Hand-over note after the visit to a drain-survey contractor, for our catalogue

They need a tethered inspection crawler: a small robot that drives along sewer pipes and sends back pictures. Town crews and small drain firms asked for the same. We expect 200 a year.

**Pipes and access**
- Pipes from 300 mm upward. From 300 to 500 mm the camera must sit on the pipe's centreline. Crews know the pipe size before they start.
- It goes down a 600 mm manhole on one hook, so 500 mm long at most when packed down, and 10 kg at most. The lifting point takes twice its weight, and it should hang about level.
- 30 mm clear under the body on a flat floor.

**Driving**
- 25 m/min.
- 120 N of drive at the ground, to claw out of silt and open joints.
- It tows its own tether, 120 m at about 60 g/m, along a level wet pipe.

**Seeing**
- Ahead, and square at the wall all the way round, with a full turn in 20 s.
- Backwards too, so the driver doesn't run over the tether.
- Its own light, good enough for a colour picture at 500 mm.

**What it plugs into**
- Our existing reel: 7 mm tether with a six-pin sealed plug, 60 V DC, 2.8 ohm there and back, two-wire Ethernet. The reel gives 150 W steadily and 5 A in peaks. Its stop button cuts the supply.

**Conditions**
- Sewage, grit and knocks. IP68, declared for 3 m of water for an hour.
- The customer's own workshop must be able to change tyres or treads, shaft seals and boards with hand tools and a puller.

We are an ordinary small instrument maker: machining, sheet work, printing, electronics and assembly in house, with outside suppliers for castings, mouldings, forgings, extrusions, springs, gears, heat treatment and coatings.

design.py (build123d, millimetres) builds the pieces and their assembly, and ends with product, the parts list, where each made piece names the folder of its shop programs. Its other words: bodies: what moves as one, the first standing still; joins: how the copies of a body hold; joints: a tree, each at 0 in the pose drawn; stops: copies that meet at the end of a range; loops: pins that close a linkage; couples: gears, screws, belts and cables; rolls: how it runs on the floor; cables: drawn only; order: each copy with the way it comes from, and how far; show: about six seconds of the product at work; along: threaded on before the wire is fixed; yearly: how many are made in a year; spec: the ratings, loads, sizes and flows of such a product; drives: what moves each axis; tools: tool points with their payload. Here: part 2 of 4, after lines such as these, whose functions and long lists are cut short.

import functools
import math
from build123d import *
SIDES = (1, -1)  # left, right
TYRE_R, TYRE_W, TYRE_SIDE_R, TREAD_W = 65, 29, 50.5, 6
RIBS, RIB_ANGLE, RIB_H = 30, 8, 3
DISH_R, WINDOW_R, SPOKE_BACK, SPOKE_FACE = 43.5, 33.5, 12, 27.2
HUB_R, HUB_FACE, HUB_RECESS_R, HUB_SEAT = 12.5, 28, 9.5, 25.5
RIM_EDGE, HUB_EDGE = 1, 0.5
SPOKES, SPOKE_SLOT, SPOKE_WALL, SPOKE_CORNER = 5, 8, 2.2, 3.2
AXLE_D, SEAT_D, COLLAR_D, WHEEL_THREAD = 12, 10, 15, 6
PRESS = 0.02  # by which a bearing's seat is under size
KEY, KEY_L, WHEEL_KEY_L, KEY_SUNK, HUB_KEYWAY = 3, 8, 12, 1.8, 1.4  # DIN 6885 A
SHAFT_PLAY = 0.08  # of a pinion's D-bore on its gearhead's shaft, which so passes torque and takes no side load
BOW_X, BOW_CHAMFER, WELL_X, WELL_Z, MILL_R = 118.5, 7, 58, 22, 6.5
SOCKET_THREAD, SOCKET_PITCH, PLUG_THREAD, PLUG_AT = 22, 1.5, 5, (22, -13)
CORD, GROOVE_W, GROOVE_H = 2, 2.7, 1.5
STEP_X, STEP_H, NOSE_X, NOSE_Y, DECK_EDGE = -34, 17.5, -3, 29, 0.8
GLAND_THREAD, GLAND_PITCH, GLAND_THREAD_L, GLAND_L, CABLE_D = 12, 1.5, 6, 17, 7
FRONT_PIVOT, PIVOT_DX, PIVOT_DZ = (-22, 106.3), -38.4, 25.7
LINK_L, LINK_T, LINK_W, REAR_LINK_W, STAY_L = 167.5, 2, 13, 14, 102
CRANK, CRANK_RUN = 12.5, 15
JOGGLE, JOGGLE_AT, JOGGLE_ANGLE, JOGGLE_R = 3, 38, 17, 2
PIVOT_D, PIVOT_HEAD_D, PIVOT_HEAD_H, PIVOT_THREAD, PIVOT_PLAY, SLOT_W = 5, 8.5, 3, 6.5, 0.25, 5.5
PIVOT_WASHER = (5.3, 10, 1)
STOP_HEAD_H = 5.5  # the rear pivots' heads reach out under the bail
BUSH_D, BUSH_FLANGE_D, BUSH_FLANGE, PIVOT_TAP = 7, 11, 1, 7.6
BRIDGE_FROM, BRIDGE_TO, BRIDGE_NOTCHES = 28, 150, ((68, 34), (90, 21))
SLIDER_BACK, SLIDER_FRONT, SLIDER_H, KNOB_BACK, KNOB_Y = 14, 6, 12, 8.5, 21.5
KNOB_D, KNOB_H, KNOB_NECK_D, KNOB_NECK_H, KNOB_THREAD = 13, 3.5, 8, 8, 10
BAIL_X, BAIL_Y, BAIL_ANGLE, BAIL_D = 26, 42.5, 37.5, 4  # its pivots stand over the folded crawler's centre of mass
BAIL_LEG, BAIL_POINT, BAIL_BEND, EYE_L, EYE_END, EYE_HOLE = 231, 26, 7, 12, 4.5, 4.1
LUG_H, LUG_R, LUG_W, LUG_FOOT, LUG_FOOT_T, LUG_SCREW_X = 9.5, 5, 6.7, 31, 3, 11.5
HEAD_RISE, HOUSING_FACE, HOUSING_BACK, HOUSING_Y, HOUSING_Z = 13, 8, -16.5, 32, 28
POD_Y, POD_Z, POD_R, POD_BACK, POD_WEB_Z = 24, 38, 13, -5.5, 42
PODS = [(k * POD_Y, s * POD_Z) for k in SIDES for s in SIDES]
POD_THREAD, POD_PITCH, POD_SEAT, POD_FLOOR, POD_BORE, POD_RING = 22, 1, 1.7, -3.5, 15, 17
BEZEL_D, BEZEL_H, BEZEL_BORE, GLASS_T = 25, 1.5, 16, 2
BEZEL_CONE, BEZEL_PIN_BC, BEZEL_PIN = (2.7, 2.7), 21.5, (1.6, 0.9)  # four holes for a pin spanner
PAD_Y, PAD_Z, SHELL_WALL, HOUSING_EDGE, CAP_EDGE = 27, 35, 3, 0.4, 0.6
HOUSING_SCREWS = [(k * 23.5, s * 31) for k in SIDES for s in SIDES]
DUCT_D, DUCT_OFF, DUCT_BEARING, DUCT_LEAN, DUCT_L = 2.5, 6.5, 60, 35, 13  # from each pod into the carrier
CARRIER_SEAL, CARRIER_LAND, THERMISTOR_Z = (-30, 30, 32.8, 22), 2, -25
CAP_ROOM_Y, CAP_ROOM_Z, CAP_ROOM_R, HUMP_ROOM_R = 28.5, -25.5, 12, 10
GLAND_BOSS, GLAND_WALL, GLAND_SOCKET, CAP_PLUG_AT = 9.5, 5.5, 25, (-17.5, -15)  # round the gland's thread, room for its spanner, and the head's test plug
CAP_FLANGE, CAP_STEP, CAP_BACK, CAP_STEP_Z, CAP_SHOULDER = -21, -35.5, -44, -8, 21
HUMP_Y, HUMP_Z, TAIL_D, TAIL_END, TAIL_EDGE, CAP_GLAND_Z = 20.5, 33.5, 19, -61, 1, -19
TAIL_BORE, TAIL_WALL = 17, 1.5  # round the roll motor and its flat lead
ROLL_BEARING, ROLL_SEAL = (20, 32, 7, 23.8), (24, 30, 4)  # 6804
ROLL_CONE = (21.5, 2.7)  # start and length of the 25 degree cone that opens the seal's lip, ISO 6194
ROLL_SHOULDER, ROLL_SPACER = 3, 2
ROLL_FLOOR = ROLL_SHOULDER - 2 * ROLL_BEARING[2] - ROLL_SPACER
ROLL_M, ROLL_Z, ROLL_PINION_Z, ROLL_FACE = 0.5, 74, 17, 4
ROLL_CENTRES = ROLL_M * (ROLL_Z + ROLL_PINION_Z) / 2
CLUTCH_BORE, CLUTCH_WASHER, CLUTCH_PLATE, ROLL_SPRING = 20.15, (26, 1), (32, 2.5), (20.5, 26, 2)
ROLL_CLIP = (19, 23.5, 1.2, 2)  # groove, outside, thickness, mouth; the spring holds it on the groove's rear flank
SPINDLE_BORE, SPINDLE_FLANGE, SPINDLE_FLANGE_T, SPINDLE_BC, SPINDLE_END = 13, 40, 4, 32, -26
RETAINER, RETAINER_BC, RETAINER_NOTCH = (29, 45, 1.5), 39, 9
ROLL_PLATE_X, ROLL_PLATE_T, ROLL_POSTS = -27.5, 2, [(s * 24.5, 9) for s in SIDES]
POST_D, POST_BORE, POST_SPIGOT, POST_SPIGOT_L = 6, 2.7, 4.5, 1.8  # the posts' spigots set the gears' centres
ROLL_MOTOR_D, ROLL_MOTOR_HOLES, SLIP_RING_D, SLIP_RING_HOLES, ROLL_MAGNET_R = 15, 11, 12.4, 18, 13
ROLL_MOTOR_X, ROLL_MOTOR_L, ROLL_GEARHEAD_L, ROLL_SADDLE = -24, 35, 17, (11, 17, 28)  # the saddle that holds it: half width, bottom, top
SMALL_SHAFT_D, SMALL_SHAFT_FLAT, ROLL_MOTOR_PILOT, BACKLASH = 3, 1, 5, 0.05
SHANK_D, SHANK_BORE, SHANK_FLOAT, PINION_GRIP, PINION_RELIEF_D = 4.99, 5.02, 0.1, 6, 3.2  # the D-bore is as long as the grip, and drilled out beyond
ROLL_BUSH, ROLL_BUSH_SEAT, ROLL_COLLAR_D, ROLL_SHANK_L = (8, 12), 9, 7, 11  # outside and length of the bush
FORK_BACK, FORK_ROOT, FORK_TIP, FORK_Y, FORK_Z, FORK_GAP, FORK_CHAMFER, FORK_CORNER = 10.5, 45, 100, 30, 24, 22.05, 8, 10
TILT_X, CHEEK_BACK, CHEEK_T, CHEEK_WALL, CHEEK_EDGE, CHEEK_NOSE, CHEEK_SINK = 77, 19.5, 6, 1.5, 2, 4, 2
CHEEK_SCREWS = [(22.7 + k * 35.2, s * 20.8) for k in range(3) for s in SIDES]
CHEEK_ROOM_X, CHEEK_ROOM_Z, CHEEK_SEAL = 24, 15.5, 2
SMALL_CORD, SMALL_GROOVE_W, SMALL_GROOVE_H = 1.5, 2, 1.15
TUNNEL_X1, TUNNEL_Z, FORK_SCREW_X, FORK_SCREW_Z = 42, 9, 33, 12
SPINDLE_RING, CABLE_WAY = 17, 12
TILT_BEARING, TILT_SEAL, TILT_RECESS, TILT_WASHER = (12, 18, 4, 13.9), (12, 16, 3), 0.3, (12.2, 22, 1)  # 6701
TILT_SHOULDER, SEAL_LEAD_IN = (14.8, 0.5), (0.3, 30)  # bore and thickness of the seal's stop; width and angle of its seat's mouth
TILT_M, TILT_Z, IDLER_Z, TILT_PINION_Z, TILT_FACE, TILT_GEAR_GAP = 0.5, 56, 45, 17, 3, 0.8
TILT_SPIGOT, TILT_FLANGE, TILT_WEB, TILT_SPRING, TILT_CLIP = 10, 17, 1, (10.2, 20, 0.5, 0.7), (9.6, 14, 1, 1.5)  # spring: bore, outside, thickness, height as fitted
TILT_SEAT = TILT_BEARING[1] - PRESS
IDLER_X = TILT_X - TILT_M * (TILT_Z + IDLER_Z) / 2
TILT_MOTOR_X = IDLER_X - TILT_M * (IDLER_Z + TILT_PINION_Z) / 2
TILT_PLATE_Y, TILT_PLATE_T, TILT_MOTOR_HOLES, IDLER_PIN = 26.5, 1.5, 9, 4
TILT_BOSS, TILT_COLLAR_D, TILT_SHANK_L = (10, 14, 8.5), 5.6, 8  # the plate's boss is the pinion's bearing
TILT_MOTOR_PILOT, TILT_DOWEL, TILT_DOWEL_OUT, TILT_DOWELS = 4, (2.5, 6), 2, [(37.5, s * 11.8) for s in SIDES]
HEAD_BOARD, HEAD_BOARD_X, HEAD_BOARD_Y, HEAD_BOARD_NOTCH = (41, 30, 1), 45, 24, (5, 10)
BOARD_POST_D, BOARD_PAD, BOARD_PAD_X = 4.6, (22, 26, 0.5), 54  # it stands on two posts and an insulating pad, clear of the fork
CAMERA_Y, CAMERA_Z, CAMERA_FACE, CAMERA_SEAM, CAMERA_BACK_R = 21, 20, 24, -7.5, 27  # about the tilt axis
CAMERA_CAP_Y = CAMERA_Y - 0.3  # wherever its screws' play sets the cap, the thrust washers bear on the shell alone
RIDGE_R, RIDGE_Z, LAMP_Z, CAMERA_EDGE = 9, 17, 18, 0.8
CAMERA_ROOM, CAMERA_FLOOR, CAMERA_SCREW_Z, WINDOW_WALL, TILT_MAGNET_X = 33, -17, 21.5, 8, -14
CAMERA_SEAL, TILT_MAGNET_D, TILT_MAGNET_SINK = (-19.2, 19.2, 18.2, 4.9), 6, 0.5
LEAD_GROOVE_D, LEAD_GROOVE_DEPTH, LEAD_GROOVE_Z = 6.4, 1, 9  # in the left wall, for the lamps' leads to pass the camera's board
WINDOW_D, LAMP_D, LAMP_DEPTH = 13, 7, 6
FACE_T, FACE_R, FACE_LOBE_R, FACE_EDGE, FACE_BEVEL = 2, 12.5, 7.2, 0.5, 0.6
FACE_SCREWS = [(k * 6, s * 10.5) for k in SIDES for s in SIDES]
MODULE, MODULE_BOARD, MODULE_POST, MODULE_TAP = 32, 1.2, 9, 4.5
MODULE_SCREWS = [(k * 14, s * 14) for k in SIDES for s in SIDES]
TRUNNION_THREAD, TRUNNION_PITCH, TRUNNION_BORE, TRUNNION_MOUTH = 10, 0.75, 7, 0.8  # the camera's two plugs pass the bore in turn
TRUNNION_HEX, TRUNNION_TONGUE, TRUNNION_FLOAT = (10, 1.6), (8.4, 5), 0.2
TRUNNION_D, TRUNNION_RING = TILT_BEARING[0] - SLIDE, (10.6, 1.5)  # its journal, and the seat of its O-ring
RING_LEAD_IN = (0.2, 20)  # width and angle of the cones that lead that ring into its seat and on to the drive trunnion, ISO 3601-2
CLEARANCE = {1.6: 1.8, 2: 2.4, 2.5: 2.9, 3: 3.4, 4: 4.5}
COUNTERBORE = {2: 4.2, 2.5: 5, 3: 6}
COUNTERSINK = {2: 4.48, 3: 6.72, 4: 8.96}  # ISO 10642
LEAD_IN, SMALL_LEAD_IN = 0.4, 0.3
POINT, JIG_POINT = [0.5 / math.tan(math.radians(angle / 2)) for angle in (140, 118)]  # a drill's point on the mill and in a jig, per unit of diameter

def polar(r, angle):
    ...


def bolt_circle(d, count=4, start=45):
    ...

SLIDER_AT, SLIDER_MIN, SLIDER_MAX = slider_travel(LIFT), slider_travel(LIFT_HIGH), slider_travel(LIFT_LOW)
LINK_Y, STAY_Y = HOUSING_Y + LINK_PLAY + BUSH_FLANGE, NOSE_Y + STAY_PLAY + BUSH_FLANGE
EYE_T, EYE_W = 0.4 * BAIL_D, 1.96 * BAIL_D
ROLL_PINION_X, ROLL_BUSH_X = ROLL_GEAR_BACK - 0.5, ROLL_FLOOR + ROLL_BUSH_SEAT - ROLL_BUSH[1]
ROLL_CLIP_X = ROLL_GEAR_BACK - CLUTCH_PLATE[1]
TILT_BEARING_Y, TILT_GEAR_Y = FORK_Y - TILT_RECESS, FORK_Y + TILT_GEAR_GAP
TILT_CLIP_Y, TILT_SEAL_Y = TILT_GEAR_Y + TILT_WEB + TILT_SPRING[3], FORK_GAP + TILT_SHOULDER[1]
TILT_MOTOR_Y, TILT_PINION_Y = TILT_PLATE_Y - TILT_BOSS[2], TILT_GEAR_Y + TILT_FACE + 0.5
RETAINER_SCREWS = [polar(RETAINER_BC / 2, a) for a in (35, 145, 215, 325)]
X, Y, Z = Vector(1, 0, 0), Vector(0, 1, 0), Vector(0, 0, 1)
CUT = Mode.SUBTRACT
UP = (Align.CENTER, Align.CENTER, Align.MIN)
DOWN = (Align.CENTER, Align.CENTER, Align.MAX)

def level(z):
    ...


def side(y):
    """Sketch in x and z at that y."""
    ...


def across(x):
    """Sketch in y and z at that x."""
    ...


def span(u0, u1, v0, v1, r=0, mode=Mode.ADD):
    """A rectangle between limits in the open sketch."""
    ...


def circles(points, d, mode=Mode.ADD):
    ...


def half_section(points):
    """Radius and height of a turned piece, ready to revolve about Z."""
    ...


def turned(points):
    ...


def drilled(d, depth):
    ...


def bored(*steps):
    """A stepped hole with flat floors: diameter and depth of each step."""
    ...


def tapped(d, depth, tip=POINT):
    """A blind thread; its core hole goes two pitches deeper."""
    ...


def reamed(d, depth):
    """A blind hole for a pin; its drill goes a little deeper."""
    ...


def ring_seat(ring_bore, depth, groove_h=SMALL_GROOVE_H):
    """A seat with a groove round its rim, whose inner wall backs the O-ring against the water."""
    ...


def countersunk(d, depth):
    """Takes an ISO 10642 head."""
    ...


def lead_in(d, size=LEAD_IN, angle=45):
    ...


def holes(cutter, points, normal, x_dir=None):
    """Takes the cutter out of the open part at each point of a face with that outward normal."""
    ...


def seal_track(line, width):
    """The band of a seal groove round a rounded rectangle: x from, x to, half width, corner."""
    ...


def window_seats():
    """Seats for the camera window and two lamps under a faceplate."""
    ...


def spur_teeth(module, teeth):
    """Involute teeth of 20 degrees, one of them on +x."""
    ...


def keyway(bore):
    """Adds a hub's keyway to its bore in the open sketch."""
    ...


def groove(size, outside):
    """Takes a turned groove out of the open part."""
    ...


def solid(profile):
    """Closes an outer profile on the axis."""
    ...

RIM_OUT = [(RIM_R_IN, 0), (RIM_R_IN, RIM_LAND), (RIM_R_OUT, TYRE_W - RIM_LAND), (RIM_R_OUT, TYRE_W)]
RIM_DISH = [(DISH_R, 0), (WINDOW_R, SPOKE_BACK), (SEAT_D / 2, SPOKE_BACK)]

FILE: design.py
def make_rim():
    with BuildPart() as rim:
        revolve(half_section([*RIM_OUT, (SEAT_D / 2, TYRE_W), *RIM_DISH[::-1]]), Axis.Z)
        holes(bored((2 * WINDOW_R + 1, TYRE_W - HUB_FACE), (2 * HUB_RECESS_R, TYRE_W - HUB_SEAT)), [(0, 0, TYRE_W)], Z)
        with BuildSketch(level(SPOKE_FACE)):
            Circle(WINDOW_R + 0.5)
            Circle(HUB_R, mode=CUT)
        extrude(amount=TYRE_W, mode=CUT)
        holes(lead_in(2 * WINDOW_R + 1, RIM_EDGE), [(0, 0, TYRE_W)], Z)
        chamfer(rim.edges().filter_by(GeomType.CIRCLE).filter_by_position(Axis.Z, HUB_FACE, HUB_FACE).filter_by(lambda edge: edge.radius < WINDOW_R), HUB_EDGE)
        with BuildSketch() as windows:
            Circle(WINDOW_R)
            with PolarLocations(WINDOW_R / 2, SPOKES):
                Rectangle(WINDOW_R + 2, SPOKE_SLOT + 2 * SPOKE_WALL, mode=CUT)
            fillet(windows.vertices(), SPOKE_CORNER)
            with PolarLocations((HUB_R + WINDOW_R) / 2, SPOKES):
                RectangleRounded(WINDOW_R - HUB_R - 1.6, SPOKE_SLOT, SPOKE_CORNER + 0.3)
            keyway(SEAT_D)
        extrude(amount=TYRE_W, mode=CUT)
    return rim.part


def tyre_section(depth):
    """The tyre down to that depth under its tread; the tread tapers outward to ride in a pipe."""
    with BuildSketch(Plane.XZ) as sketch:
        with BuildLine():
            Polyline((TYRE_R - depth, TREAD_W), (TYRE_R - depth, 0), *RIM_OUT, (TYRE_SIDE_R - depth, TYRE_W))
            ThreePointArc((TYRE_SIDE_R - depth, TYRE_W), ((TYRE_R + TYRE_SIDE_R) / 2 + 1.5 - depth, (TREAD_W + TYRE_W) / 2), (TYRE_R - depth, TREAD_W))
        make_face()
    return sketch.sketch


def make_tyre():
    with BuildPart() as tyre:
        revolve(tyre_section(0), Axis.Z)
        with BuildSketch(Plane.XZ.rotated((0, 0, RIB_ANGLE / 2))):
            with BuildLine():
                Polyline((TYRE_R - RIB_H, TREAD_W), (TYRE_R - RIB_H, -1), (TYRE_R + 2, -1), (TYRE_R + 2, TYRE_W + 1), (TYRE_SIDE_R - 1.5, TYRE_W + 1))
                ThreePointArc((TYRE_SIDE_R - 1.5, TYRE_W + 1), ((TYRE_R + TYRE_SIDE_R) / 2 + 1.5 - RIB_H, (TREAD_W + TYRE_W) / 2), (TYRE_R - RIB_H, TREAD_W))
            make_face()
        gap = revolve(axis=Axis.Z, revolution_arc=360 / RIBS - RIB_ANGLE, mode=Mode.PRIVATE)
        with PolarLocations(0, RIBS):
            add(gap, mode=CUT)
    return tyre.part


# ---------------------------------------------------------------- lift; each link runs along x from its lower pivot
def make_front_link():
    with BuildPart() as link:
        with BuildSketch():
            with BuildLine() as spine:
                FilletPolyline((0, 0), (CRANK_RUN, CRANK), (LINK_L - CRANK_RUN, CRANK), (LINK_L, 0), radius=LINK_W / 2 + 3)
            SlotArc(spine.wire(), LINK_W)
            circles([(0, 0), (LINK_L, 0)], BUSH_D, CUT)
        extrude(amount=LINK_T, dir=Z)
    return link.part


JOGGLE_RUN = JOGGLE / math.tan(math.radians(JOGGLE_ANGLE))
LINK_SLOT = (SLIDER_MIN + (SLOT_W - PIVOT_D) / 2, SLIDER_MAX - (SLOT_W - PIVOT_D) / 2)  # its ends stop the lift


def make_rear_link():
    """The lower end is joggled out to straddle the deck cover."""
    with BuildPart() as link:
        with BuildSketch(Plane.XZ):
            with BuildLine():
                middle = LINK_T / 2
                FilletPolyline((-REAR_LINK_W, JOGGLE + middle), (JOGGLE_AT, JOGGLE + middle), (JOGGLE_AT + JOGGLE_RUN, middle), (LINK_L + REAR_LINK_W, middle), radius=JOGGLE_R + middle)
                offset(amount=middle)
            make_face()
        extrude(amount=REAR_LINK_W, both=True)
        with BuildSketch(level(-1)):
            with Locations((LINK_L / 2, 0)):
                SlotCenterToCenter(LINK_L, REAR_LINK_W)
            with Locations((sum(LINK_SLOT) / 2, 0)):
                SlotCenterToCenter(LINK_SLOT[1] - LINK_SLOT[0], SLOT_W, mode=CUT)
            circles([(0, 0), (LINK_L, 0)], BUSH_D, CUT)
        extrude(amount=JOGGLE + LINK_T + 2, mode=Mode.INTERSECT)
    return link.part


def make_stay():
    with BuildPart() as stay:
        with BuildSketch():
            with Locations((STAY_L / 2, 0)):
                SlotCenterToCenter(STAY_L, LINK_W)
            circles([(0, 0), (STAY_L, 0)], BUSH_D, CUT)
        extrude(amount=LINK_T)
    return stay.part


def make_bridge_plate():
    half, (rear, rear_w), (front, front_w) = LINK_Y + LINK_T, *BRIDGE_NOTCHES
    with BuildPart() as plate:
        with BuildSketch() as sketch:
            edge = [(BRIDGE_FROM, half + JOGGLE), (JOGGLE_AT, half + JOGGLE), (JOGGLE_AT + JOGGLE_RUN, half), (BRIDGE_TO, half)]
            Polygon(*[(x, -y) for x, y in edge], *edge[::-1], align=None)
            with Locations((0, 0)):
                SlotOverall(2 * rear, rear_w, mode=CUT)
            with Locations((BRIDGE_TO, 0)):
                SlotOverall(2 * (BRIDGE_TO - front), front_w, mode=CUT)
            fillet([v for v in sketch.vertices() if abs(v.Y) < half - 5 and not BRIDGE_FROM + 1 < v.X < BRIDGE_TO - 1], 3)
            with Locations(*[((SLIDER_MIN + SLIDER_MAX) / 2 - KNOB_BACK, s * KNOB_Y) for s in SIDES]):
                SlotCenterToCenter(SLIDER_MAX - SLIDER_MIN + 2, 4.4, mode=CUT)
        extrude(amount=LINK_T)
    return plate.part


def make_slider():
    top = REAR_LINK_W / 2
    with BuildPart() as slider:
        with BuildSketch(level(top - SLIDER_H)):
            span(-SLIDER_BACK, SLIDER_FRONT, -NOSE_Y, NOSE_Y, 0.5)
        extrude(amount=SLIDER_H)
        holes(bored((4, SLIDER_H)), [(-KNOB_BACK, s * KNOB_Y, top) for s in SIDES], Z)
        for s in SIDES:
            holes(tapped(4, PIVOT_TAP, JIG_POINT), [(0, s * NOSE_Y, 0)], s * Y)
    return slider.part


KNOB_OUT = [(1.5, -KNOB_THREAD), (2, 0.5 - KNOB_THREAD), (2, 0), (KNOB_NECK_D / 2, 0), (KNOB_NECK_D / 2, KNOB_NECK_H), (KNOB_D / 2 - 0.4, KNOB_NECK_H), (KNOB_D / 2, KNOB_NECK_H + 0.4),
            (KNOB_D / 2, KNOB_NECK_H + KNOB_H - 0.4), (KNOB_D / 2 - 0.4, KNOB_NECK_H + KNOB_H)]
M4_RELIEF = (3, -1.1, 0)


def make_knob():
    with BuildPart() as knob:
        revolve(solid(KNOB_OUT), Axis.Z)
        groove(M4_RELIEF, 4)
    return knob.part


def pivot_stack(links):
    """From a pivot's seat to the washer under its head."""
    return links * (LINK_T + BUSH_FLANGE) + PIVOT_PLAY


def pivot_profile(links, head):
    """A shoulder screw for one link, or two, each with its bush."""
    r, grip = PIVOT_D / 2 - 0.02, pivot_stack(links) + PIVOT_WASHER[2]
    return [(1.5, -PIVOT_THREAD), (2, 0.5 - PIVOT_THREAD), (2, 0), (r, 0), (r, grip), (PIVOT_HEAD_D / 2, grip), (PIVOT_HEAD_D / 2, grip + head - 0.8), (PIVOT_HEAD_D / 2 - 0.8, grip + head)]


DRIVER_SLOT = (1.5, 1.5)


def pivot_screw(links, head=PIVOT_HEAD_H):
    with BuildPart() as screw:
        revolve(solid(pivot_profile(links, head)), Axis.Z)
        groove(M4_RELIEF, 4)
        with Locations((0, 0, pivot_profile(links, head)[-1][1])):
            Box(PIVOT_HEAD_D + 2, *DRIVER_SLOT, align=DOWN, mode=CUT)
    return screw.part


def make_pivot_screw():
    return pivot_screw(1)


def make_long_pivot_screw():
    return pivot_screw(2)


def make_stop_screw():
    return pivot_screw(1, STOP_HEAD_H)


def make_bail():
    """Runs along x from its pivots; both ends are hammered flat."""
    start = EYE_L - EYE_END
    round_from = start + 1.2 * BAIL_D
    with BuildPart() as bail:
        with BuildLine() as path:
            FilletPolyline((round_from, BAIL_Y), (BAIL_LEG, BAIL_Y), (BAIL_LEG + BAIL_POINT, 0), (BAIL_LEG, -BAIL_Y), (round_from, -BAIL_Y), radius=BAIL_BEND)
        for s in SIDES:
            with BuildSketch(across(start), mode=Mode.PRIVATE) as flat:
                with Locations((s * BAIL_Y, 0)):
                    Rectangle(EYE_T, EYE_W)
            with BuildSketch(across(round_from), mode=Mode.PRIVATE) as rod:
                circles([(s * BAIL_Y, 0)], BAIL_D)
            if s > 0:
                sweep(rod.sketch, path=path.wire())
            loft([flat.sketch.face(), rod.sketch.face()])
            extrude(flat.sketch, EYE_L, dir=-X)
        holes(bored((EYE_HOLE, 2 * BAIL_Y + 10)), [(0, BAIL_Y + 5, 0)], Y)
    return bail.part


def make_bail_lug():
    with BuildPart() as lug:
        with BuildSketch(Plane.XZ) as sketch:
            span(-LUG_FOOT / 2, LUG_FOOT / 2, 0, LUG_FOOT_T)
            span(-LUG_R, LUG_R, 0, LUG_H)
            fillet([v for v in sketch.vertices() if abs(v.X) < LUG_R + 1 and v.Y < LUG_H - 1], 3.2)
            circles([(0, LUG_H)], 2 * LUG_R)
            circles([(0, LUG_H)], EYE_HOLE, CUT)
        extrude(amount=LUG_W / 2, both=True)
        holes(bored((CLEARANCE[3], LUG_FOOT_T)), [(k * LUG_SCREW_X, 0, LUG_FOOT_T) for k in SIDES], Z)
    return lug.part


# ---------------------------------------------------------------- head carrier
def inside_corners(sketch):
    """The corners of a sketch at which its outline turns inward."""
    face = sketch.face()
    probes = lambda v: sum(face.is_inside(Vector(v) + Vector(*polar(0.3, 20 * k + 5))) for k in range(18))
    return [v for v in sketch.vertices() if probes(v) > 10]


def carrier_joint():
    """The face at which lamp housing and carrier cap meet."""
    with BuildSketch() as sketch:
        RectangleRounded(2 * HOUSING_Y, 2 * HOUSING_Z, 2)
        RectangleRounded(2 * PAD_Y, 2 * PAD_Z, 3.5)
        fillet(inside_corners(sketch), 2.2)
    return sketch.sketch


def duct(pod):
    """Where a pod's duct leaves its floor, and the way that it runs."""
    inward = Vector(0, *[-math.copysign(v, side_of) for v, side_of in zip(polar(1, DUCT_BEARING), pod)])
    back, aside = polar(1, DUCT_LEAN)
    return Vector(POD_FLOOR, *pod) + DUCT_OFF * inward, aside * inward - back * X


def make_lamp_housing():
    with BuildPart() as housing:
        with BuildSketch(across(POD_BACK)) as plate:
            Rectangle(2 * HOUSING_Y, 2 * POD_WEB_Z)
            circles(PODS, 2 * POD_R)
            fillet(inside_corners(plate), MILL_R)
        extrude(amount=HOUSING_FACE - POD_BACK)
        chamfer(housing.edges().group_by(Axis.X)[-1], HOUSING_EDGE)
        extrude(across(HOUSING_BACK) * carrier_joint(), POD_BACK - HOUSING_BACK, dir=X)
        chamfer(housing.edges().group_by(Axis.X)[0], HOUSING_EDGE)
        # Room for the roll drive inside the seal's groove
        with BuildSketch(across(HOUSING_BACK)):
            half_y, half_z, corner = [size - CARRIER_LAND for size in CARRIER_SEAL[1:]]
            RectangleRounded(2 * half_y, 2 * half_z, corner)
        extrude(amount=ROLL_FLOOR - HOUSING_BACK, mode=CUT)
        extrude(across(HOUSING_BACK) * seal_track(CARRIER_SEAL, SMALL_GROOVE_W), SMALL_GROOVE_H, dir=X, mode=CUT)
        # Lamp seats, M22 x 1, and their ducts
        mouths, seat = [(HOUSING_FACE, y, z) for y, z in PODS], HOUSING_FACE - POD_SEAT
        holes(bored((POD_THREAD, seat - 1.6), (POD_BORE, HOUSING_FACE - POD_FLOOR)), mouths, X)
        holes(ring_seat(POD_RING, seat), mouths, X)
        for start, way in map(duct, PODS):
            holes(drilled(DUCT_D, DUCT_L + 2), [start - 2 * way], -way, way.cross(X))
        # Seats for the roll bearings, their seal and the pinion's bush
        holes(bored((ROLL_BEARING[1], ROLL_SHOULDER - ROLL_FLOOR), (26, HOUSING_FACE - ROLL_FLOOR)), [(ROLL_FLOOR, 0, 0)], -X)
        holes(lead_in(ROLL_BEARING[1]), [(ROLL_FLOOR, 0, 0)], -X)
        holes(bored(ROLL_SEAL[1:]), [(HOUSING_FACE, 0, 0)], X)
        holes(lead_in(ROLL_SEAL[1]), [(HOUSING_FACE, 0, 0)], X)
        holes(bored((ROLL_BUSH[0], ROLL_BUSH_SEAT)), [(ROLL_FLOOR, 0, ROLL_CENTRES)], -X)
        holes(lead_in(ROLL_BUSH[0]), [(ROLL_FLOOR, 0, ROLL_CENTRES)], -X)
        holes(tapped(2.5, 5.4), [(ROLL_FLOOR, y, z) for y, z in RETAINER_SCREWS], -X)
        holes(tapped(2.5, 9.2), [(ROLL_FLOOR, y, z) for y, z in ROLL_POSTS], -X)
        holes(bored((POST_SPIGOT, POST_SPIGOT_L + 0.3)), [(ROLL_FLOOR, y, z) for y, z in ROLL_POSTS], -X)
        holes(tapped(2.5, 6.6), [(HOUSING_BACK, y, z) for y, z in HOUSING_SCREWS], -X)
        for s in SIDES:
            holes(tapped(4, PIVOT_TAP, JIG_POINT), [(0, s * HOUSING_Y, -HEAD_RISE)], s * Y)
    return housing.part

def make_carrier_cap():
    hump = HUMP_Y - 2.5
    with BuildPart() as cap:
        extrude(across(CAP_FLANGE) * carrier_joint(), HOUSING_BACK - CAP_FLANGE, dir=X)
        chamfer(cap.edges().group_by(Axis.X)[-1], HOUSING_EDGE)
        for back, bottom in ((CAP_STEP, -HOUSING_Z), (CAP_BACK, CAP_STEP_Z)):
            with BuildSketch(across(back)) as body:
                span(-HOUSING_Y, HOUSING_Y, bottom, CAP_SHOULDER, 2)
                span(-HUMP_Y, HUMP_Y, 0, HUMP_Z, 6)
                fillet(inside_corners(body), 4.2)
                if back == CAP_BACK:
                    circles([(0, CAP_GLAND_Z)], GLAND_SOCKET, CUT)
            extrude(amount=CAP_FLANGE - back)
        chamfer(cap.edges().group_by(Axis.X)[0], CAP_EDGE)
        with BuildSketch(across(TAIL_END)):
            circles([(0, ROLL_CENTRES)], TAIL_D)
        extrude(amount=CAP_BACK - TAIL_END)
        chamfer(cap.edges().group_by(Axis.X)[0], TAIL_EDGE)
        # Room for the roll drive
        top = CAP_SHOULDER - SHELL_WALL
        with BuildSketch(across(CAP_STEP + GLAND_WALL)):
            span(-CAP_ROOM_Y, CAP_ROOM_Y, CAP_ROOM_Z, top, CAP_ROOM_R)
        extrude(amount=-CAP_STEP, mode=CUT)
        with BuildSketch(across(CAP_STEP + SHELL_WALL)):  # above the boss for gland and test plug
            span(-CAP_ROOM_Y, CAP_ROOM_Y, CAP_GLAND_Z + GLAND_BOSS, top, 4.2)
        extrude(amount=-CAP_STEP, mode=CUT)
        with BuildSketch(across(CAP_BACK + SHELL_WALL)) as deep:
            span(-hump, hump, CAP_GLAND_Z + GLAND_SOCKET / 2 + 2, HUMP_Z - 2)
            fillet(deep.vertices().group_by(Axis.Y)[-1], HUMP_ROOM_R)
            fillet(deep.vertices().group_by(Axis.Y)[0], 4.2)
        extrude(amount=-CAP_BACK, mode=CUT)
        holes(bored((TAIL_BORE, HOUSING_BACK - TAIL_END - TAIL_WALL)), [(HOUSING_BACK, 0, ROLL_CENTRES)], X)
        holes(bored((CLEARANCE[2.5], HOUSING_BACK - CAP_FLANGE)), [(HOUSING_BACK, y, z) for y, z in HOUSING_SCREWS], X)
        holes(bored((GLAND_THREAD, GLAND_WALL)), [(CAP_STEP, 0, CAP_GLAND_Z)], -X)  # M12 x 1.5 gland
        holes(bored((PLUG_THREAD, GLAND_WALL)), [(CAP_STEP, *CAP_PLUG_AT)], -X)  # M5 test plug
        for s in SIDES:
            holes(tapped(4, PIVOT_TAP, JIG_POINT), [(PIVOT_DX, s * HOUSING_Y, PIVOT_DZ - HEAD_RISE)], s * Y)
    return cap.part


BEZEL_DEPTH = HOUSING_FACE - POD_SEAT - GLASS_T
BEZEL_OUT = [(POD_THREAD / 2 - 0.6, -BEZEL_DEPTH), (POD_THREAD / 2, 0.6 - BEZEL_DEPTH), (POD_THREAD / 2, 0), (BEZEL_D / 2, 0), (BEZEL_D / 2, BEZEL_H - 0.4), (BEZEL_D / 2 - 0.4, BEZEL_H)]
BEZEL_IN = [(BEZEL_BORE / 2, -BEZEL_DEPTH), (BEZEL_BORE / 2, BEZEL_H - BEZEL_CONE[1]), (BEZEL_BORE / 2 + BEZEL_CONE[0], BEZEL_H)]
BEZEL_RELIEF = (POD_THREAD - 1.4, -1.1, 0)


def make_bezel():
    with BuildPart() as bezel:
        revolve(half_section(BEZEL_OUT + BEZEL_IN[::-1]), Axis.Z)
        groove(BEZEL_RELIEF, POD_THREAD)
        holes(bored(BEZEL_PIN), [(x, y, BEZEL_H) for x, y in bolt_circle(BEZEL_PIN_BC, start=0)], Z)
    return bezel.part


SPINDLE_R = ROLL_BEARING[0] / 2
SPINDLE_OUT = [(SPINDLE_R - 0.4, SPINDLE_END), (SPINDLE_R, SPINDLE_END + 0.7), (SPINDLE_R, ROLL_SHOULDER), (ROLL_CONE[0] / 2, ROLL_SHOULDER), (ROLL_SEAL[0] / 2, ROLL_SHOULDER + ROLL_CONE[1]), (ROLL_SEAL[0] / 2, FORK_BACK),
               (SPINDLE_FLANGE / 2 - 0.02, FORK_BACK), (SPINDLE_FLANGE / 2 - 0.02, FORK_BACK + SPINDLE_FLANGE_T - 0.5), (SPINDLE_FLANGE / 2 - 0.5, FORK_BACK + SPINDLE_FLANGE_T)]
SPINDLE_GROOVE, SPINDLE_FLAT = (ROLL_CLIP[0], ROLL_CLIP_X - ROLL_CLIP[2], ROLL_CLIP_X + 0.1), 1.2  # DIN 471; the flat keys the clutch's washers
SPINDLE_RELIEF = (ROLL_SEAL[0] - 0.4, FORK_BACK - 1.3, FORK_BACK)  # for the grinding wheel


def make_roll_spindle():
    with BuildPart() as spindle:
        revolve(solid(SPINDLE_OUT), Axis.Z)
        holes(bored((SPINDLE_BORE, 50)), [(0, 0, SPINDLE_END)], -Z)
        groove(SPINDLE_GROOVE, 2 * SPINDLE_R)
        groove(SPINDLE_RELIEF, ROLL_SEAL[0])
        with BuildSketch(across(SPINDLE_R - SPINDLE_FLAT)):
            span(-SPINDLE_R, SPINDLE_R, SPINDLE_END, ROLL_FLOOR)
        extrude(amount=SPINDLE_FLAT, mode=CUT)
        holes(countersunk(3, SPINDLE_FLANGE_T), [(x, y, FORK_BACK) for x, y in bolt_circle(SPINDLE_BC)], -Z)
    return spindle.part


def ring(bore, outside, width):
    with BuildPart() as part:
        Cylinder(outside / 2, width, align=UP)
        Hole(bore / 2)
    return part.part


INNER_SPACER, OUTER_SPACER = (ROLL_BEARING[0] + 0.1, 23.5, ROLL_SPACER), (28.5, ROLL_BEARING[1] - 0.1, ROLL_SPACER)


def make_inner_spacer():
    return ring(*INNER_SPACER)


def make_outer_spacer():
    return ring(*OUTER_SPACER)


def make_bearing_retainer():
    """One of its notches passes the pinion's bush, whichever way up it lies."""
    with BuildPart() as retainer:
        add(ring(*RETAINER))
        holes(bored((RETAINER_NOTCH, RETAINER[2])), [(0, s * ROLL_CENTRES, 0) for s in SIDES], -Z)
        holes(bored((CLEARANCE[2.5], RETAINER[2])), [(x, y, 0) for x, y in RETAINER_SCREWS], -Z)
    return retainer.part


ROLL_GEAR_BORE = ROLL_BEARING[0] + 0.04
MAGNET_D, MAGNET_H = 3, 2
MAGNET_HOLE = MAGNET_D + 0.1


def make_roll_gear():
    with BuildPart() as gear:
        extrude(spur_teeth(ROLL_M, ROLL_Z), ROLL_FACE, dir=Z)
        Hole(ROLL_GEAR_BORE / 2)
    return gear.part


def keyed_washer(outside, thickness):
    with BuildPart() as washer:
        with BuildSketch():
            Circle(outside / 2)
            Circle(CLUTCH_BORE / 2, mode=CUT)
            span(CLUTCH_BORE / 2 - SPINDLE_FLAT, CLUTCH_BORE / 2 + 0.5, -6, 6)
        extrude(amount=thickness)
    return washer.part


def make_clutch_washer():
    return keyed_washer(*CLUTCH_WASHER)


def make_clutch_plate():
    """It carries the home magnet, so that home stays true after a slip."""
    with BuildPart() as plate:
        add(keyed_washer(*CLUTCH_PLATE))
        holes(bored((MAGNET_HOLE, CLUTCH_PLATE[1])), [(0, ROLL_MAGNET_R, 0)], -Z)
    return plate.part


POST_L, POST_PIN = ROLL_FLOOR - ROLL_PLATE_X, POST_SPIGOT / 2 - 0.01
POST_END = [(POST_PIN - 0.3, -POST_SPIGOT_L), (POST_PIN, 0.3 - POST_SPIGOT_L), (POST_PIN, 0), (POST_D / 2, 0)]
POST_OUT = POST_END + [(r, POST_L - z) for r, z in POST_END[::-1]]


def make_plate_spacer():
    with BuildPart() as post:
        revolve(solid(POST_OUT), Axis.Z)
        Hole(POST_BORE / 2)
    return post.part


def pinion_shank(face, collar_d, shoulder, length):
    """From the teeth, over the collar that takes the end float, to the shank's end."""
    r, end = SHANK_D / 2, shoulder + length
    return [(collar_d / 2, face), (collar_d / 2, shoulder), (r, shoulder), (r, end - SMALL_LEAD_IN), (r - SMALL_LEAD_IN, end)]


PINION_BORE, PINION_FLAT = SMALL_SHAFT_D + SHAFT_PLAY, SMALL_SHAFT_FLAT + SHAFT_PLAY / 2  # slides on the motor's D-shaft
ROLL_SHANK = pinion_shank(ROLL_FACE + 1, ROLL_COLLAR_D, ROLL_BUSH_X - ROLL_PINION_X - SHANK_FLOAT, ROLL_SHANK_L)
TILT_SHANK = pinion_shank(TILT_FACE + 1, TILT_COLLAR_D, TILT_PINION_Y - TILT_PLATE_Y - TILT_PLATE_T - SHANK_FLOAT, TILT_SHANK_L)


def pinion_relief(shank, outward):
    """Where the bore is drilled out, from the shank's end (1) or from the teeth (-1): start, outward normal, depth."""
    length = shank[-1][1]
    return (0, 0, length if outward > 0 else 0), outward * Z, round(length - PINION_GRIP, 1)


def pinion(module, teeth, shank, outward):
    start, normal, depth = pinion_relief(shank, outward)
    with BuildPart() as gear:
        extrude(spur_teeth(module, teeth), shank[0][1], dir=Z)
        revolve(solid(shank), Axis.Z)
        with BuildSketch():
            Circle(PINION_BORE / 2)
            span(PINION_FLAT, PINION_BORE, -PINION_BORE, PINION_BORE, mode=CUT)
        extrude(amount=shank[-1][1], mode=CUT)
        holes(drilled(PINION_RELIEF_D, depth), [start], normal)
    return gear.part


def make_roll_pinion():
    return pinion(ROLL_M, ROLL_PINION_Z, ROLL_SHANK, 1)


ROLL_MOTOR_SCREWS = [(s * ROLL_MOTOR_HOLES / 2, ROLL_CENTRES) for s in SIDES]
SLIP_RING_SCREWS = [(s * SLIP_RING_HOLES / 2, 0) for s in SIDES]
SADDLE_SEAT = ROLL_MOTOR_X - ROLL_PLATE_X + ROLL_PLATE_T
SADDLE_TOP = SADDLE_SEAT + ROLL_PLATE_T


def make_roll_motor_plate():
    """Its saddle holds the gearhead's face close behind the pinion."""
    half, bottom, top = ROLL_SADDLE
    with BuildPart() as plate:
        with BuildSketch() as sketch:
            edge = [(28, -11), (28, 13), (half, bottom + 1), (half, top)]
            Polygon(*edge, *[(-x, y) for x, y in edge[::-1]], align=None)
            fillet(sketch.vertices(), 4.2)
            circles([(0, 0)], SLIP_RING_D + 0.2, CUT)
            circles(ROLL_POSTS, POST_SPIGOT, CUT)
            circles(SLIP_RING_SCREWS, 2, CUT)
        extrude(amount=ROLL_PLATE_T)
        with BuildSketch() as saddle:
            span(-half, half, bottom, top)
            fillet(saddle.vertices().group_by(Axis.Y)[-1], 4.2)
        extrude(amount=SADDLE_TOP)
        with BuildSketch():
            with Locations((0, ROLL_CENTRES + ROLL_MOTOR_D / 2)):
                SlotCenterToCenter(ROLL_MOTOR_D, ROLL_MOTOR_D + 0.4, rotation=90)
        extrude(amount=SADDLE_SEAT, mode=CUT)
        holes(bored((ROLL_MOTOR_PILOT, ROLL_PLATE_T)), [(0, ROLL_CENTRES, SADDLE_TOP)], Z)
        holes(countersunk(2, ROLL_PLATE_T), [(x, y, SADDLE_TOP) for x, y in ROLL_MOTOR_SCREWS], Z)
    return plate.part


# ---------------------------------------------------------------- fork and camera
def cheek_room(grow):
    """The sealed room under a cheek cover, in x and z."""
    half = CHEEK_ROOM_Z + grow
    with BuildSketch() as sketch:
        span(CHEEK_ROOM_X - grow, TILT_X, -half, half)
        fillet(sketch.vertices().group_by(Axis.X)[0], 5 + grow)
        circles([(TILT_X, 0)], 2 * half)
    return sketch.sketch


RECESS_END = HEAD_BOARD_X + HEAD_BOARD[0] / 2 + 0.5


def make_fork():
    with BuildPart() as fork:
        with BuildSketch() as plan:
            span(FORK_BACK, FORK_TIP, -FORK_Y, FORK_Y)
            chamfer(plan.vertices().group_by(Axis.X)[0], FORK_CHAMFER)
            span(FORK_ROOT, FORK_TIP + 20, -FORK_GAP, FORK_GAP, MILL_R, CUT)
        extrude(amount=FORK_Z, both=True)
        fillet(fork.edges().filter_by(Axis.Y).group_by(Axis.X)[-1], FORK_CORNER)
        # Spigot seat for the spindle, and the tunnel for the tilt motor
        holes(bored((SPINDLE_FLANGE, SPINDLE_FLANGE_T), (CABLE_WAY, CHEEK_ROOM_X - FORK_BACK + 5)), [(FORK_BACK, 0, 0)], -X)
        holes(ring_seat(SPINDLE_RING, SPINDLE_FLANGE_T), [(FORK_BACK, 0, 0)], -X)
        holes(lead_in(SPINDLE_FLANGE), [(FORK_BACK, 0, 0)], -X)
        holes(tapped(3, 6.8), [(FORK_BACK + SPINDLE_FLANGE_T, y, z) for y, z in bolt_circle(SPINDLE_BC)], -X)
        with BuildSketch(Plane.XZ):
            span(CHEEK_ROOM_X, TUNNEL_X1, -TUNNEL_Z, TUNNEL_Z, 4.2)
        extrude(amount=FORK_Y, both=True, mode=CUT)
        for s, floor, end in ((1, HEAD_BOARD_Y, RECESS_END), (-1, TILT_PLATE_Y, TUNNEL_X1)):
            with BuildSketch(side(s * floor)):
                span(CHEEK_ROOM_X, end, -CHEEK_ROOM_Z, CHEEK_ROOM_Z, 5)
            extrude(amount=FORK_Y - floor, dir=s * Y, mode=CUT)
            holes(tapped(2, 4.8), [(FORK_SCREW_X, s * floor, k * FORK_SCREW_Z) for k in SIDES], s * Y)
            holes(bored((TILT_SEAT, TILT_RECESS + TILT_BEARING[2]), (TILT_SEAL[1], FORK_Y - TILT_SEAL_Y), (TILT_SHOULDER[0], FORK_Y - FORK_GAP)), [(TILT_X, s * FORK_Y, 0)], s * Y)
            holes(lead_in(TILT_SEAT, SMALL_LEAD_IN), [(TILT_X, s * FORK_Y, 0)], s * Y)
            holes(lead_in(TILT_SEAL[1], *SEAL_LEAD_IN), [(TILT_X, s * (TILT_BEARING_Y - TILT_BEARING[2]), 0)], s * Y)
            holes(tapped(2, 4.8), [(x, s * FORK_Y, z) for x, z in CHEEK_SCREWS], s * Y)
        # The floor under the head board is sunk round the posts for its two screws
        with BuildSketch(side(HEAD_BOARD_Y)) as sunk:
            span(CHEEK_ROOM_X, RECESS_END, -CHEEK_ROOM_Z, CHEEK_ROOM_Z, 5)
            with Locations(*[(FORK_SCREW_X, k * (FORK_SCREW_Z + BOARD_POST_D / 2)) for k in SIDES]):
                SlotCenterToCenter(BOARD_POST_D, BOARD_POST_D, rotation=90, mode=CUT)
            fillet([v for v in sunk.sketch_local.vertices() if abs(v.X - FORK_SCREW_X) < BOARD_POST_D / 2 + 0.1 and abs(v.Y) > FORK_SCREW_Z + 1], 1.6)
        extrude(amount=BOARD_PAD[2], dir=-Y, mode=CUT)
        holes(reamed(IDLER_PIN - PRESS, 4.6), [(IDLER_X, -FORK_Y, 0)], -Y)
        holes(reamed(TILT_DOWEL[0] - PRESS, TILT_DOWEL[1] - TILT_DOWEL_OUT), [(x, -TILT_PLATE_Y, z) for x, z in TILT_DOWELS], -Y)
    return fork.part


def make_cheek_cover():
    with BuildPart() as cover:
        with BuildSketch() as outline:
            span(CHEEK_BACK, FORK_TIP, -FORK_Z, FORK_Z)
            fillet(outline.vertices().group_by(Axis.X)[-1], FORK_CORNER)
            fillet(outline.vertices().group_by(Axis.X)[0], 3)
        extrude(amount=CHEEK_T)
        fillet(cover.edges().group_by(Axis.Z)[-1], CHEEK_EDGE)
        with BuildSketch(Plane.XZ):
            Polygon((FORK_TIP - CHEEK_NOSE - 1, CHEEK_T + 1), (FORK_TIP + 1, CHEEK_T - CHEEK_NOSE - 1), (FORK_TIP + 1, CHEEK_T + 1), align=None)
        extrude(amount=FORK_Z, both=True, mode=CUT)
        holes(bored((COUNTERBORE[2], CHEEK_SINK), (CLEARANCE[2], CHEEK_T)), [(x, y, CHEEK_T) for x, y in CHEEK_SCREWS], Z)
        extrude(cheek_room(0), CHEEK_T - CHEEK_WALL, dir=Z, mode=CUT)
        with BuildSketch():  # seal groove
            add(cheek_room(CHEEK_SEAL + SMALL_GROOVE_W / 2))
            add(cheek_room(CHEEK_SEAL - SMALL_GROOVE_W / 2), mode=CUT)
        extrude(amount=SMALL_GROOVE_H, mode=CUT)
    return cover.part


def make_tilt_motor_plate():
    """Its boss carries the motor, and the pinion's greased shank runs in it."""
    axis, through = [(TILT_MOTOR_X, 0, TILT_PLATE_T)], TILT_PLATE_T + TILT_BOSS[2]
    with BuildPart() as plate:
        with BuildSketch():
            span(CHEEK_ROOM_X + 0.3, TUNNEL_X1 - 0.3, 0.3 - CHEEK_ROOM_Z, CHEEK_ROOM_Z - 0.3, 4.8)
            circles(TILT_DOWELS, TILT_DOWEL[0] + PRESS, CUT)
            circles([(FORK_SCREW_X, s * FORK_SCREW_Z) for s in SIDES], CLEARANCE[2], CUT)
        extrude(amount=TILT_PLATE_T)
        with BuildSketch():
            with Locations((TILT_MOTOR_X, 0)):
                RectangleRounded(*TILT_BOSS[:2], 2)
        extrude(amount=-TILT_BOSS[2])
        holes(reamed(SHANK_BORE, TILT_SHANK_L + 0.2), axis, Z)
        holes(bored((TILT_MOTOR_PILOT + PRESS, through)), axis, Z)
        holes(bored((CLEARANCE[1.6], through)), [(TILT_MOTOR_X, s * TILT_MOTOR_HOLES / 2, TILT_PLATE_T) for s in SIDES], Z)
    return plate.part


def make_tilt_pinion():
    return pinion(TILT_M, TILT_PINION_Z, TILT_SHANK, -1)


IDLER_BORE, IDLER_FACE, IDLER_HUB = IDLER_PIN + 0.03, TILT_FACE + 0.5, [(4, 0), (4, TILT_GEAR_GAP - 0.1)]


def make_idler_gear():
    with BuildPart() as gear:
        revolve(solid(IDLER_HUB), Axis.Z)
        extrude(level(IDLER_HUB[-1][1]) * spur_teeth(TILT_M, IDLER_Z), IDLER_FACE, dir=Z)
        Hole(IDLER_BORE / 2)
    return gear.part


TILT_GEAR_BORE, TILT_GEAR_RECESS = TILT_SPIGOT + 0.04, TILT_SPRING[1] + 0.5


def make_tilt_gear():
    with BuildPart() as gear:
        extrude(spur_teeth(TILT_M, TILT_Z), TILT_FACE, dir=Z)
        holes(bored((TILT_GEAR_RECESS, TILT_FACE - TILT_WEB), (TILT_GEAR_BORE, TILT_FACE)), [(0, 0, TILT_FACE)], Z)
    return gear.part


TRUNNION_R, TRUNNION_START, TRUNNION_END = TRUNNION_D / 2, CAMERA_ROOM / 2, FORK_Y + CHEEK_T - CHEEK_WALL - TRUNNION_FLOAT
TRUNNION_RELIEF = (TRUNNION_THREAD - 1, CAMERA_Y - TRUNNION_RING[1], CAMERA_Y)
JOURNAL = [(TILT_BEARING[0] / 2 - 0.25, CAMERA_Y), (TRUNNION_R, CAMERA_Y + 0.7)]
NECK_R = TRUNNION_RELIEF[0] / 2
TONGUE_R, TONGUE_END = NECK_R - RING_LEAD_IN[0], TRUNNION_RELIEF[1] - RING_LEAD_IN[0] / math.tan(math.radians(RING_LEAD_IN[1]))
NECK_ROOM = (2 * NECK_R + 0.1, round(CAMERA_Y - TONGUE_END + 0.1, 1))  # for the drive trunnion's cone, in the shell
FLANGE_RELIEF = (TILT_BEARING[0] - 0.4, TILT_BEARING_Y + TRUNNION_FLOAT - 1.1, TILT_BEARING_Y + TRUNNION_FLOAT)  # for the grinding wheel
TILT_CLIP_GROOVE = (TILT_CLIP[0], TILT_CLIP_Y - 0.1, TILT_CLIP_Y + TILT_CLIP[2])  # DIN 471
DRIVE_TRUNNION = [(TONGUE_R - 0.4, TRUNNION_START), (TONGUE_R, TRUNNION_START + 0.4), (TONGUE_R, TONGUE_END), (NECK_R, TRUNNION_RELIEF[1]), (NECK_R, CAMERA_Y), *JOURNAL, (TRUNNION_R, FLANGE_RELIEF[2]),
                  (TILT_FLANGE / 2, FLANGE_RELIEF[2]), (TILT_FLANGE / 2, TILT_GEAR_Y), (TILT_SPIGOT / 2, TILT_GEAR_Y), (TILT_SPIGOT / 2, TRUNNION_END - 0.2), (TILT_SPIGOT / 2 - 0.2, TRUNNION_END)]
CABLE_TRUNNION = [(TRUNNION_THREAD / 2 - 0.5, TRUNNION_START), (TRUNNION_THREAD / 2, TRUNNION_START + 0.5), (TRUNNION_THREAD / 2, CAMERA_Y), *JOURNAL, (TRUNNION_R, TILT_BEARING_Y + TRUNNION_HEX[1])]


def make_drive_trunnion():
    """Its tongue drives the camera, and the cheek cover keeps it in."""
    with BuildPart() as pin:
        revolve(solid(DRIVE_TRUNNION), Axis.Z)
        groove(FLANGE_RELIEF, TILT_BEARING[0])
        groove(TILT_CLIP_GROOVE, TILT_SPIGOT)
        with BuildSketch(level(TRUNNION_START)):
            Circle(TRUNNION_R)
            SlotOverall(*TRUNNION_TONGUE, rotation=90, mode=CUT)
        extrude(amount=TONGUE_END - TRUNNION_START, mode=CUT)
    return pin.part


def make_cable_trunnion():
    with BuildPart() as pin:
        revolve(solid(CABLE_TRUNNION), Axis.Z)
        groove(TRUNNION_RELIEF, TRUNNION_THREAD)
        with BuildSketch(level(TILT_BEARING_Y)):
            Circle(2 * TRUNNION_R)
            RegularPolygon(TRUNNION_HEX[0] / 2, 6, major_radius=False, mode=CUT)
        extrude(amount=TRUNNION_HEX[1], mode=CUT)
        Hole(TRUNNION_BORE / 2, 2 * FORK_Y)
        holes(lead_in(TRUNNION_BORE, TRUNNION_MOUTH), [(0, 0, CABLE_TRUNNION[-1][1])], Z)
    return pin.part


HEAD_BOARD_SCREWS = [(FORK_SCREW_X - HEAD_BOARD_X, s * FORK_SCREW_Z) for s in SIDES]


def make_head_board():
    with BuildPart() as board:
        with BuildSketch():
            RectangleRounded(*HEAD_BOARD[:2], 4.6)
            with Locations((-HEAD_BOARD[0] / 2, 0)):
                RectangleRounded(2 * HEAD_BOARD_NOTCH[0], HEAD_BOARD_NOTCH[1], 1.5, mode=CUT)
            circles(HEAD_BOARD_SCREWS, 2.2, CUT)
        extrude(amount=HEAD_BOARD[2])
    return board.part


def camera_outline(half_width):
    with BuildSketch() as sketch:
        RectangleRounded(2 * half_width, 2 * CAMERA_Z, 3)
        circles([(0, s * RIDGE_Z) for s in SIDES], 2 * RIDGE_R)
        fillet(inside_corners(sketch), MILL_R)
    return sketch.sketch


def camera_room():
    with BuildSketch() as sketch:
        RectangleRounded(CAMERA_ROOM, CAMERA_ROOM, 3.2)
    return sketch.sketch


CAMERA_SCREWS = [(0, s * CAMERA_SCREW_Z) for s in SIDES]
CAMERA_SCREW_X, TILT_MAGNET_HOLE = CAMERA_SEAM - 3, (TILT_MAGNET_D + 0.1, MAGNET_H + TILT_MAGNET_SINK)


def make_camera_shell():
    inside = CAMERA_FACE - WINDOW_WALL
    with BuildPart() as shell:
        extrude(across(CAMERA_SEAM) * camera_outline(CAMERA_Y), CAMERA_FACE - CAMERA_SEAM, dir=X)
        chamfer(shell.edges().group_by(Axis.X)[-1], CAMERA_EDGE)
        extrude(across(CAMERA_SEAM) * camera_room(), inside - CAMERA_SEAM, dir=X, mode=CUT)
        holes(bored((LEAD_GROOVE_D, inside - CAMERA_SEAM)), [(CAMERA_SEAM, (CAMERA_ROOM - LEAD_GROOVE_D) / 2 + LEAD_GROOVE_DEPTH, s * LEAD_GROOVE_Z) for s in SIDES], -X)
        extrude(across(CAMERA_SEAM) * seal_track(CAMERA_SEAL, SMALL_GROOVE_W), SMALL_GROOVE_H, dir=X, mode=CUT)
        holes(window_seats(), [(CAMERA_FACE, 0, 0)], X)
        holes(tapped(2, MODULE_TAP, JIG_POINT), [(inside, y, z) for y, z in MODULE_SCREWS], -X)
        holes(tapped(2.5, 5.8), [(CAMERA_SEAM, y, z) for y, z in CAMERA_SCREWS], -X)
        for s in SIDES:
            holes(bored(TRUNNION_RING), [(0, s * CAMERA_Y, 0)], s * Y)
            holes(lead_in(TRUNNION_RING[0], *RING_LEAD_IN), [(0, s * CAMERA_Y, 0)], s * Y)
        holes(bored(NECK_ROOM), [(0, -CAMERA_Y, 0)], -Y)
        holes(bored((TRUNNION_THREAD, CAMERA_Y - TRUNNION_START)), [(0, CAMERA_Y, 0)], Y)  # M10 x 0.75
        with BuildSketch(side(-CAMERA_Y)):  # slot for the drive trunnion's tongue
            SlotOverall(*[size + 0.04 for size in TRUNNION_TONGUE], rotation=90)
        extrude(amount=CAMERA_Y - TRUNNION_START, dir=Y, mode=CUT)
    return shell.part


def make_camera_cap():
    with BuildPart() as cap:
        extrude(across(CAMERA_SEAM) * camera_outline(CAMERA_CAP_Y), CAMERA_BACK_R, dir=-X)
        Cylinder(CAMERA_BACK_R, 4 * CAMERA_Y, rotation=(90, 0, 0), mode=Mode.INTERSECT)
        extrude(across(CAMERA_FLOOR) * camera_room(), -CAMERA_FLOOR, dir=X, mode=CUT)
        holes(bored((COUNTERBORE[2.5], CAMERA_BACK_R + CAMERA_SCREW_X), (CLEARANCE[2.5], CAMERA_BACK_R)), [(-CAMERA_BACK_R, y, z) for y, z in CAMERA_SCREWS], -X)
        holes(bored(TILT_MAGNET_HOLE), [(TILT_MAGNET_X, CAMERA_CAP_Y, 0)], Y)
    return cap.part


def make_faceplate():
    lamps = [(0, s * LAMP_Z, FACE_T) for s in SIDES]
    with BuildPart() as plate:
        with BuildSketch() as outline:
            Circle(FACE_R)
            circles([(0, s * LAMP_Z) for s in SIDES], 2 * FACE_LOBE_R)
            fillet(outline.vertices().filter_by(lambda v: 8 < abs(v.Y) < 14), 22)
        extrude(amount=FACE_T)
        chamfer(plate.edges().group_by(Axis.Z)[-1], FACE_EDGE)
        for d, points in ((WINDOW_D, [(0, 0, FACE_T)]), (LAMP_D, lamps)):
            holes(bored((d, FACE_T)), points, Z)
            holes(lead_in(d, FACE_BEVEL), points, Z)
        holes(countersunk(2, FACE_T), [(x, y, FACE_T) for x, y in FACE_SCREWS], Z)
    return plate.part


# ---------------------------------------------------------------- standard parts
def screw(d, length, head, key, socket):
    """A shank under a turned head, with a hexagon socket."""
    with BuildPart() as part:
        revolve(solid([(0.38 * d, -length), (d / 2, 0.12 * d - length), *head]), Axis.Z)
        with BuildSketch(level(head[-1][1])):
            RegularPolygon(key / 2, 6, major_radius=False)
        extrude(amount=-socket, mode=CUT)
    return part.part


def make_cap_screw(d, length):
    r, key = {1.6: (1.5, 1.5), 2: (1.9, 1.5), 2.5: (2.25, 2), 3: (2.75, 2.5), 4: (3.5, 3)}[d]
    return screw(d, length, [(d / 2, 0), (r, 0), (r, 0.9 * d), (0.91 * r, d)], key, 0.55 * d)


def make_countersunk_screw(d, length):
    return screw(d, length, [(d / 2, -0.62 * d), (COUNTERSINK[d] / 2, 0)], {2: 1.3, 3: 2, 4: 2.5}[d], 0.44 * d)


def make_button_screw(d, length):
    r, h = 0.95 * d, 0.55 * d
    return screw(d, length, [(d / 2, 0), (r, 0), (r, 0.15 * h), (0.91 * r, 0.4 * h), (0.7 * r, 0.75 * h), (0.45 * r, h)], 0.6 * d, 0.6 * h)


def make_pan_screw(d, length):
    return screw(d, length, [(d / 2, 0), (d, 0), (d, 0.36 * d), (0.6 * d, 0.8 * d)], 0.6 * d, 0.45 * d)


def make_lock_nut(d, flats, height, total):
    with BuildPart() as nut:
        with BuildSketch():
            RegularPolygon(flats / 2, 6, major_radius=False)
        extrude(amount=height)
        revolve(solid([(0.47 * flats, height), (0.4 * flats, total)]), Axis.Z)
        Hole(d / 2)
    return nut.part


def make_inner_ring(size):
    return ring(size[0], size[3], size[2])


def make_outer_ring(size):
    bore, outside, width, inner = size
    race, shield = outside / 2 - (inner - bore) / 2, inner / 2 + 0.05
    return turned([(shield, 0.3), (race, 0.3), (race, 0), (outside / 2, 0), (outside / 2, width), (race, width), (race, width - 0.3), (shield, width - 0.3)])

def make_lip_seal(bore, outside, width):
    r, R = bore / 2, outside / 2
    return turned([(r + 0.5, 0), (R, 0), (R, width), (R - 0.6, width), (R - 0.6, 0.8), (r + 1, 0.8), (r + 1, 0.8 * width), (r, 0.8 * width), (r, 0.6 * width)])


def make_o_ring(bore, cord):
    with BuildPart() as seal:
        Torus((bore + cord) / 2, cord / 2)
    return seal.part


def seal_cord(outline, d):
    with BuildPart() as cord:
        path = outline.face().outer_wire()
        with BuildSketch(Plane(path @ 0, z_dir=path % 0)):
            Circle(d / 2)
        sweep(path=path)
    return cord.part


def make_cord(line, d=CORD):
    x0, x1, half, r = line
    with BuildSketch() as sketch:
        span(x0, x1, -half, half, r)
    return seal_cord(sketch.sketch, d)


def make_cheek_cord():
    return seal_cord(cheek_room(CHEEK_SEAL), SMALL_CORD)


def make_disc(d, height):
    return turned([(0, 0), (d / 2, 0), (d / 2, height), (0, height)])


def make_dowel(d, length):
    return turned([(0, 0), (0.4 * d, 0), (d / 2, 0.1 * d), (d / 2, length - 0.1 * d), (0.4 * d, length), (0, length)])


def make_pull_dowel(d, length):
    with BuildPart() as pin:
        add(make_dowel(d, length))
        holes(drilled(3, length / 2), [(0, 0, 0)], -Z)
    return pin.part


def make_disc_spring(bore, outside, thickness, height):
    return turned([(outside / 2, 0), (outside / 2, thickness), (bore / 2, height), (bore / 2, height - thickness)])


def make_key(length):
    with BuildPart() as key:
        with BuildSketch():
            SlotOverall(length, KEY)
        extrude(amount=KEY)
    return key.part


def make_clip(groove_d, outside, thickness, mouth):
    with BuildPart() as clip:
        with BuildSketch():
            Circle(outside / 2)
            Circle(groove_d / 2, mode=CUT)
            span(0, outside, -mouth / 2, mouth / 2, mode=CUT)
        extrude(amount=thickness)
    return clip.part


def make_bush():
    return turned([(PIVOT_D / 2, 0), (BUSH_FLANGE_D / 2, 0), (BUSH_FLANGE_D / 2, BUSH_FLANGE), (BUSH_D / 2 + PRESS, BUSH_FLANGE), (BUSH_D / 2 + PRESS, BUSH_FLANGE + LINK_T), (PIVOT_D / 2, BUSH_FLANGE + LINK_T)])


def make_gland():
    with BuildPart() as gland:
        revolve(solid([(GLAND_THREAD / 2, -GLAND_THREAD_L), (GLAND_THREAD / 2, 5), (7.4, 5), (7.4, GLAND_L - 2.5), (6, GLAND_L)]), Axis.Z)
        with BuildSketch(level(0), level(6)):
            RegularPolygon(7.5, 6, major_radius=False)
        extrude(amount=3.5)
        Hole(CABLE_D / 2 + 0.05)
    return gland.part


def make_tether_socket():
    with BuildPart() as socket:
        revolve(solid([(SOCKET_THREAD / 2, -12), (SOCKET_THREAD / 2, 0), (13, 0), (13, 16), (12, 17)]), Axis.Z)
        with BuildSketch():
            RegularPolygon(13.5, 6, major_radius=False)
        extrude(amount=5)
        holes(bored((18, 10)), [(0, 0, 17)], Z)
        with Locations(*[(x, y, 7) for x, y in bolt_circle(10, 6, 0)]):
            Cylinder(0.75, 7, align=UP)
        with Locations((0, 8.5, 7)):
            Box(2, 2, 10, align=UP)
    return socket.part


def make_test_plug():
    return screw(5, 8, [(2.5, 0), (4.5, 0), (4.5, 3), (4, 3.5)], 3, 2.5)
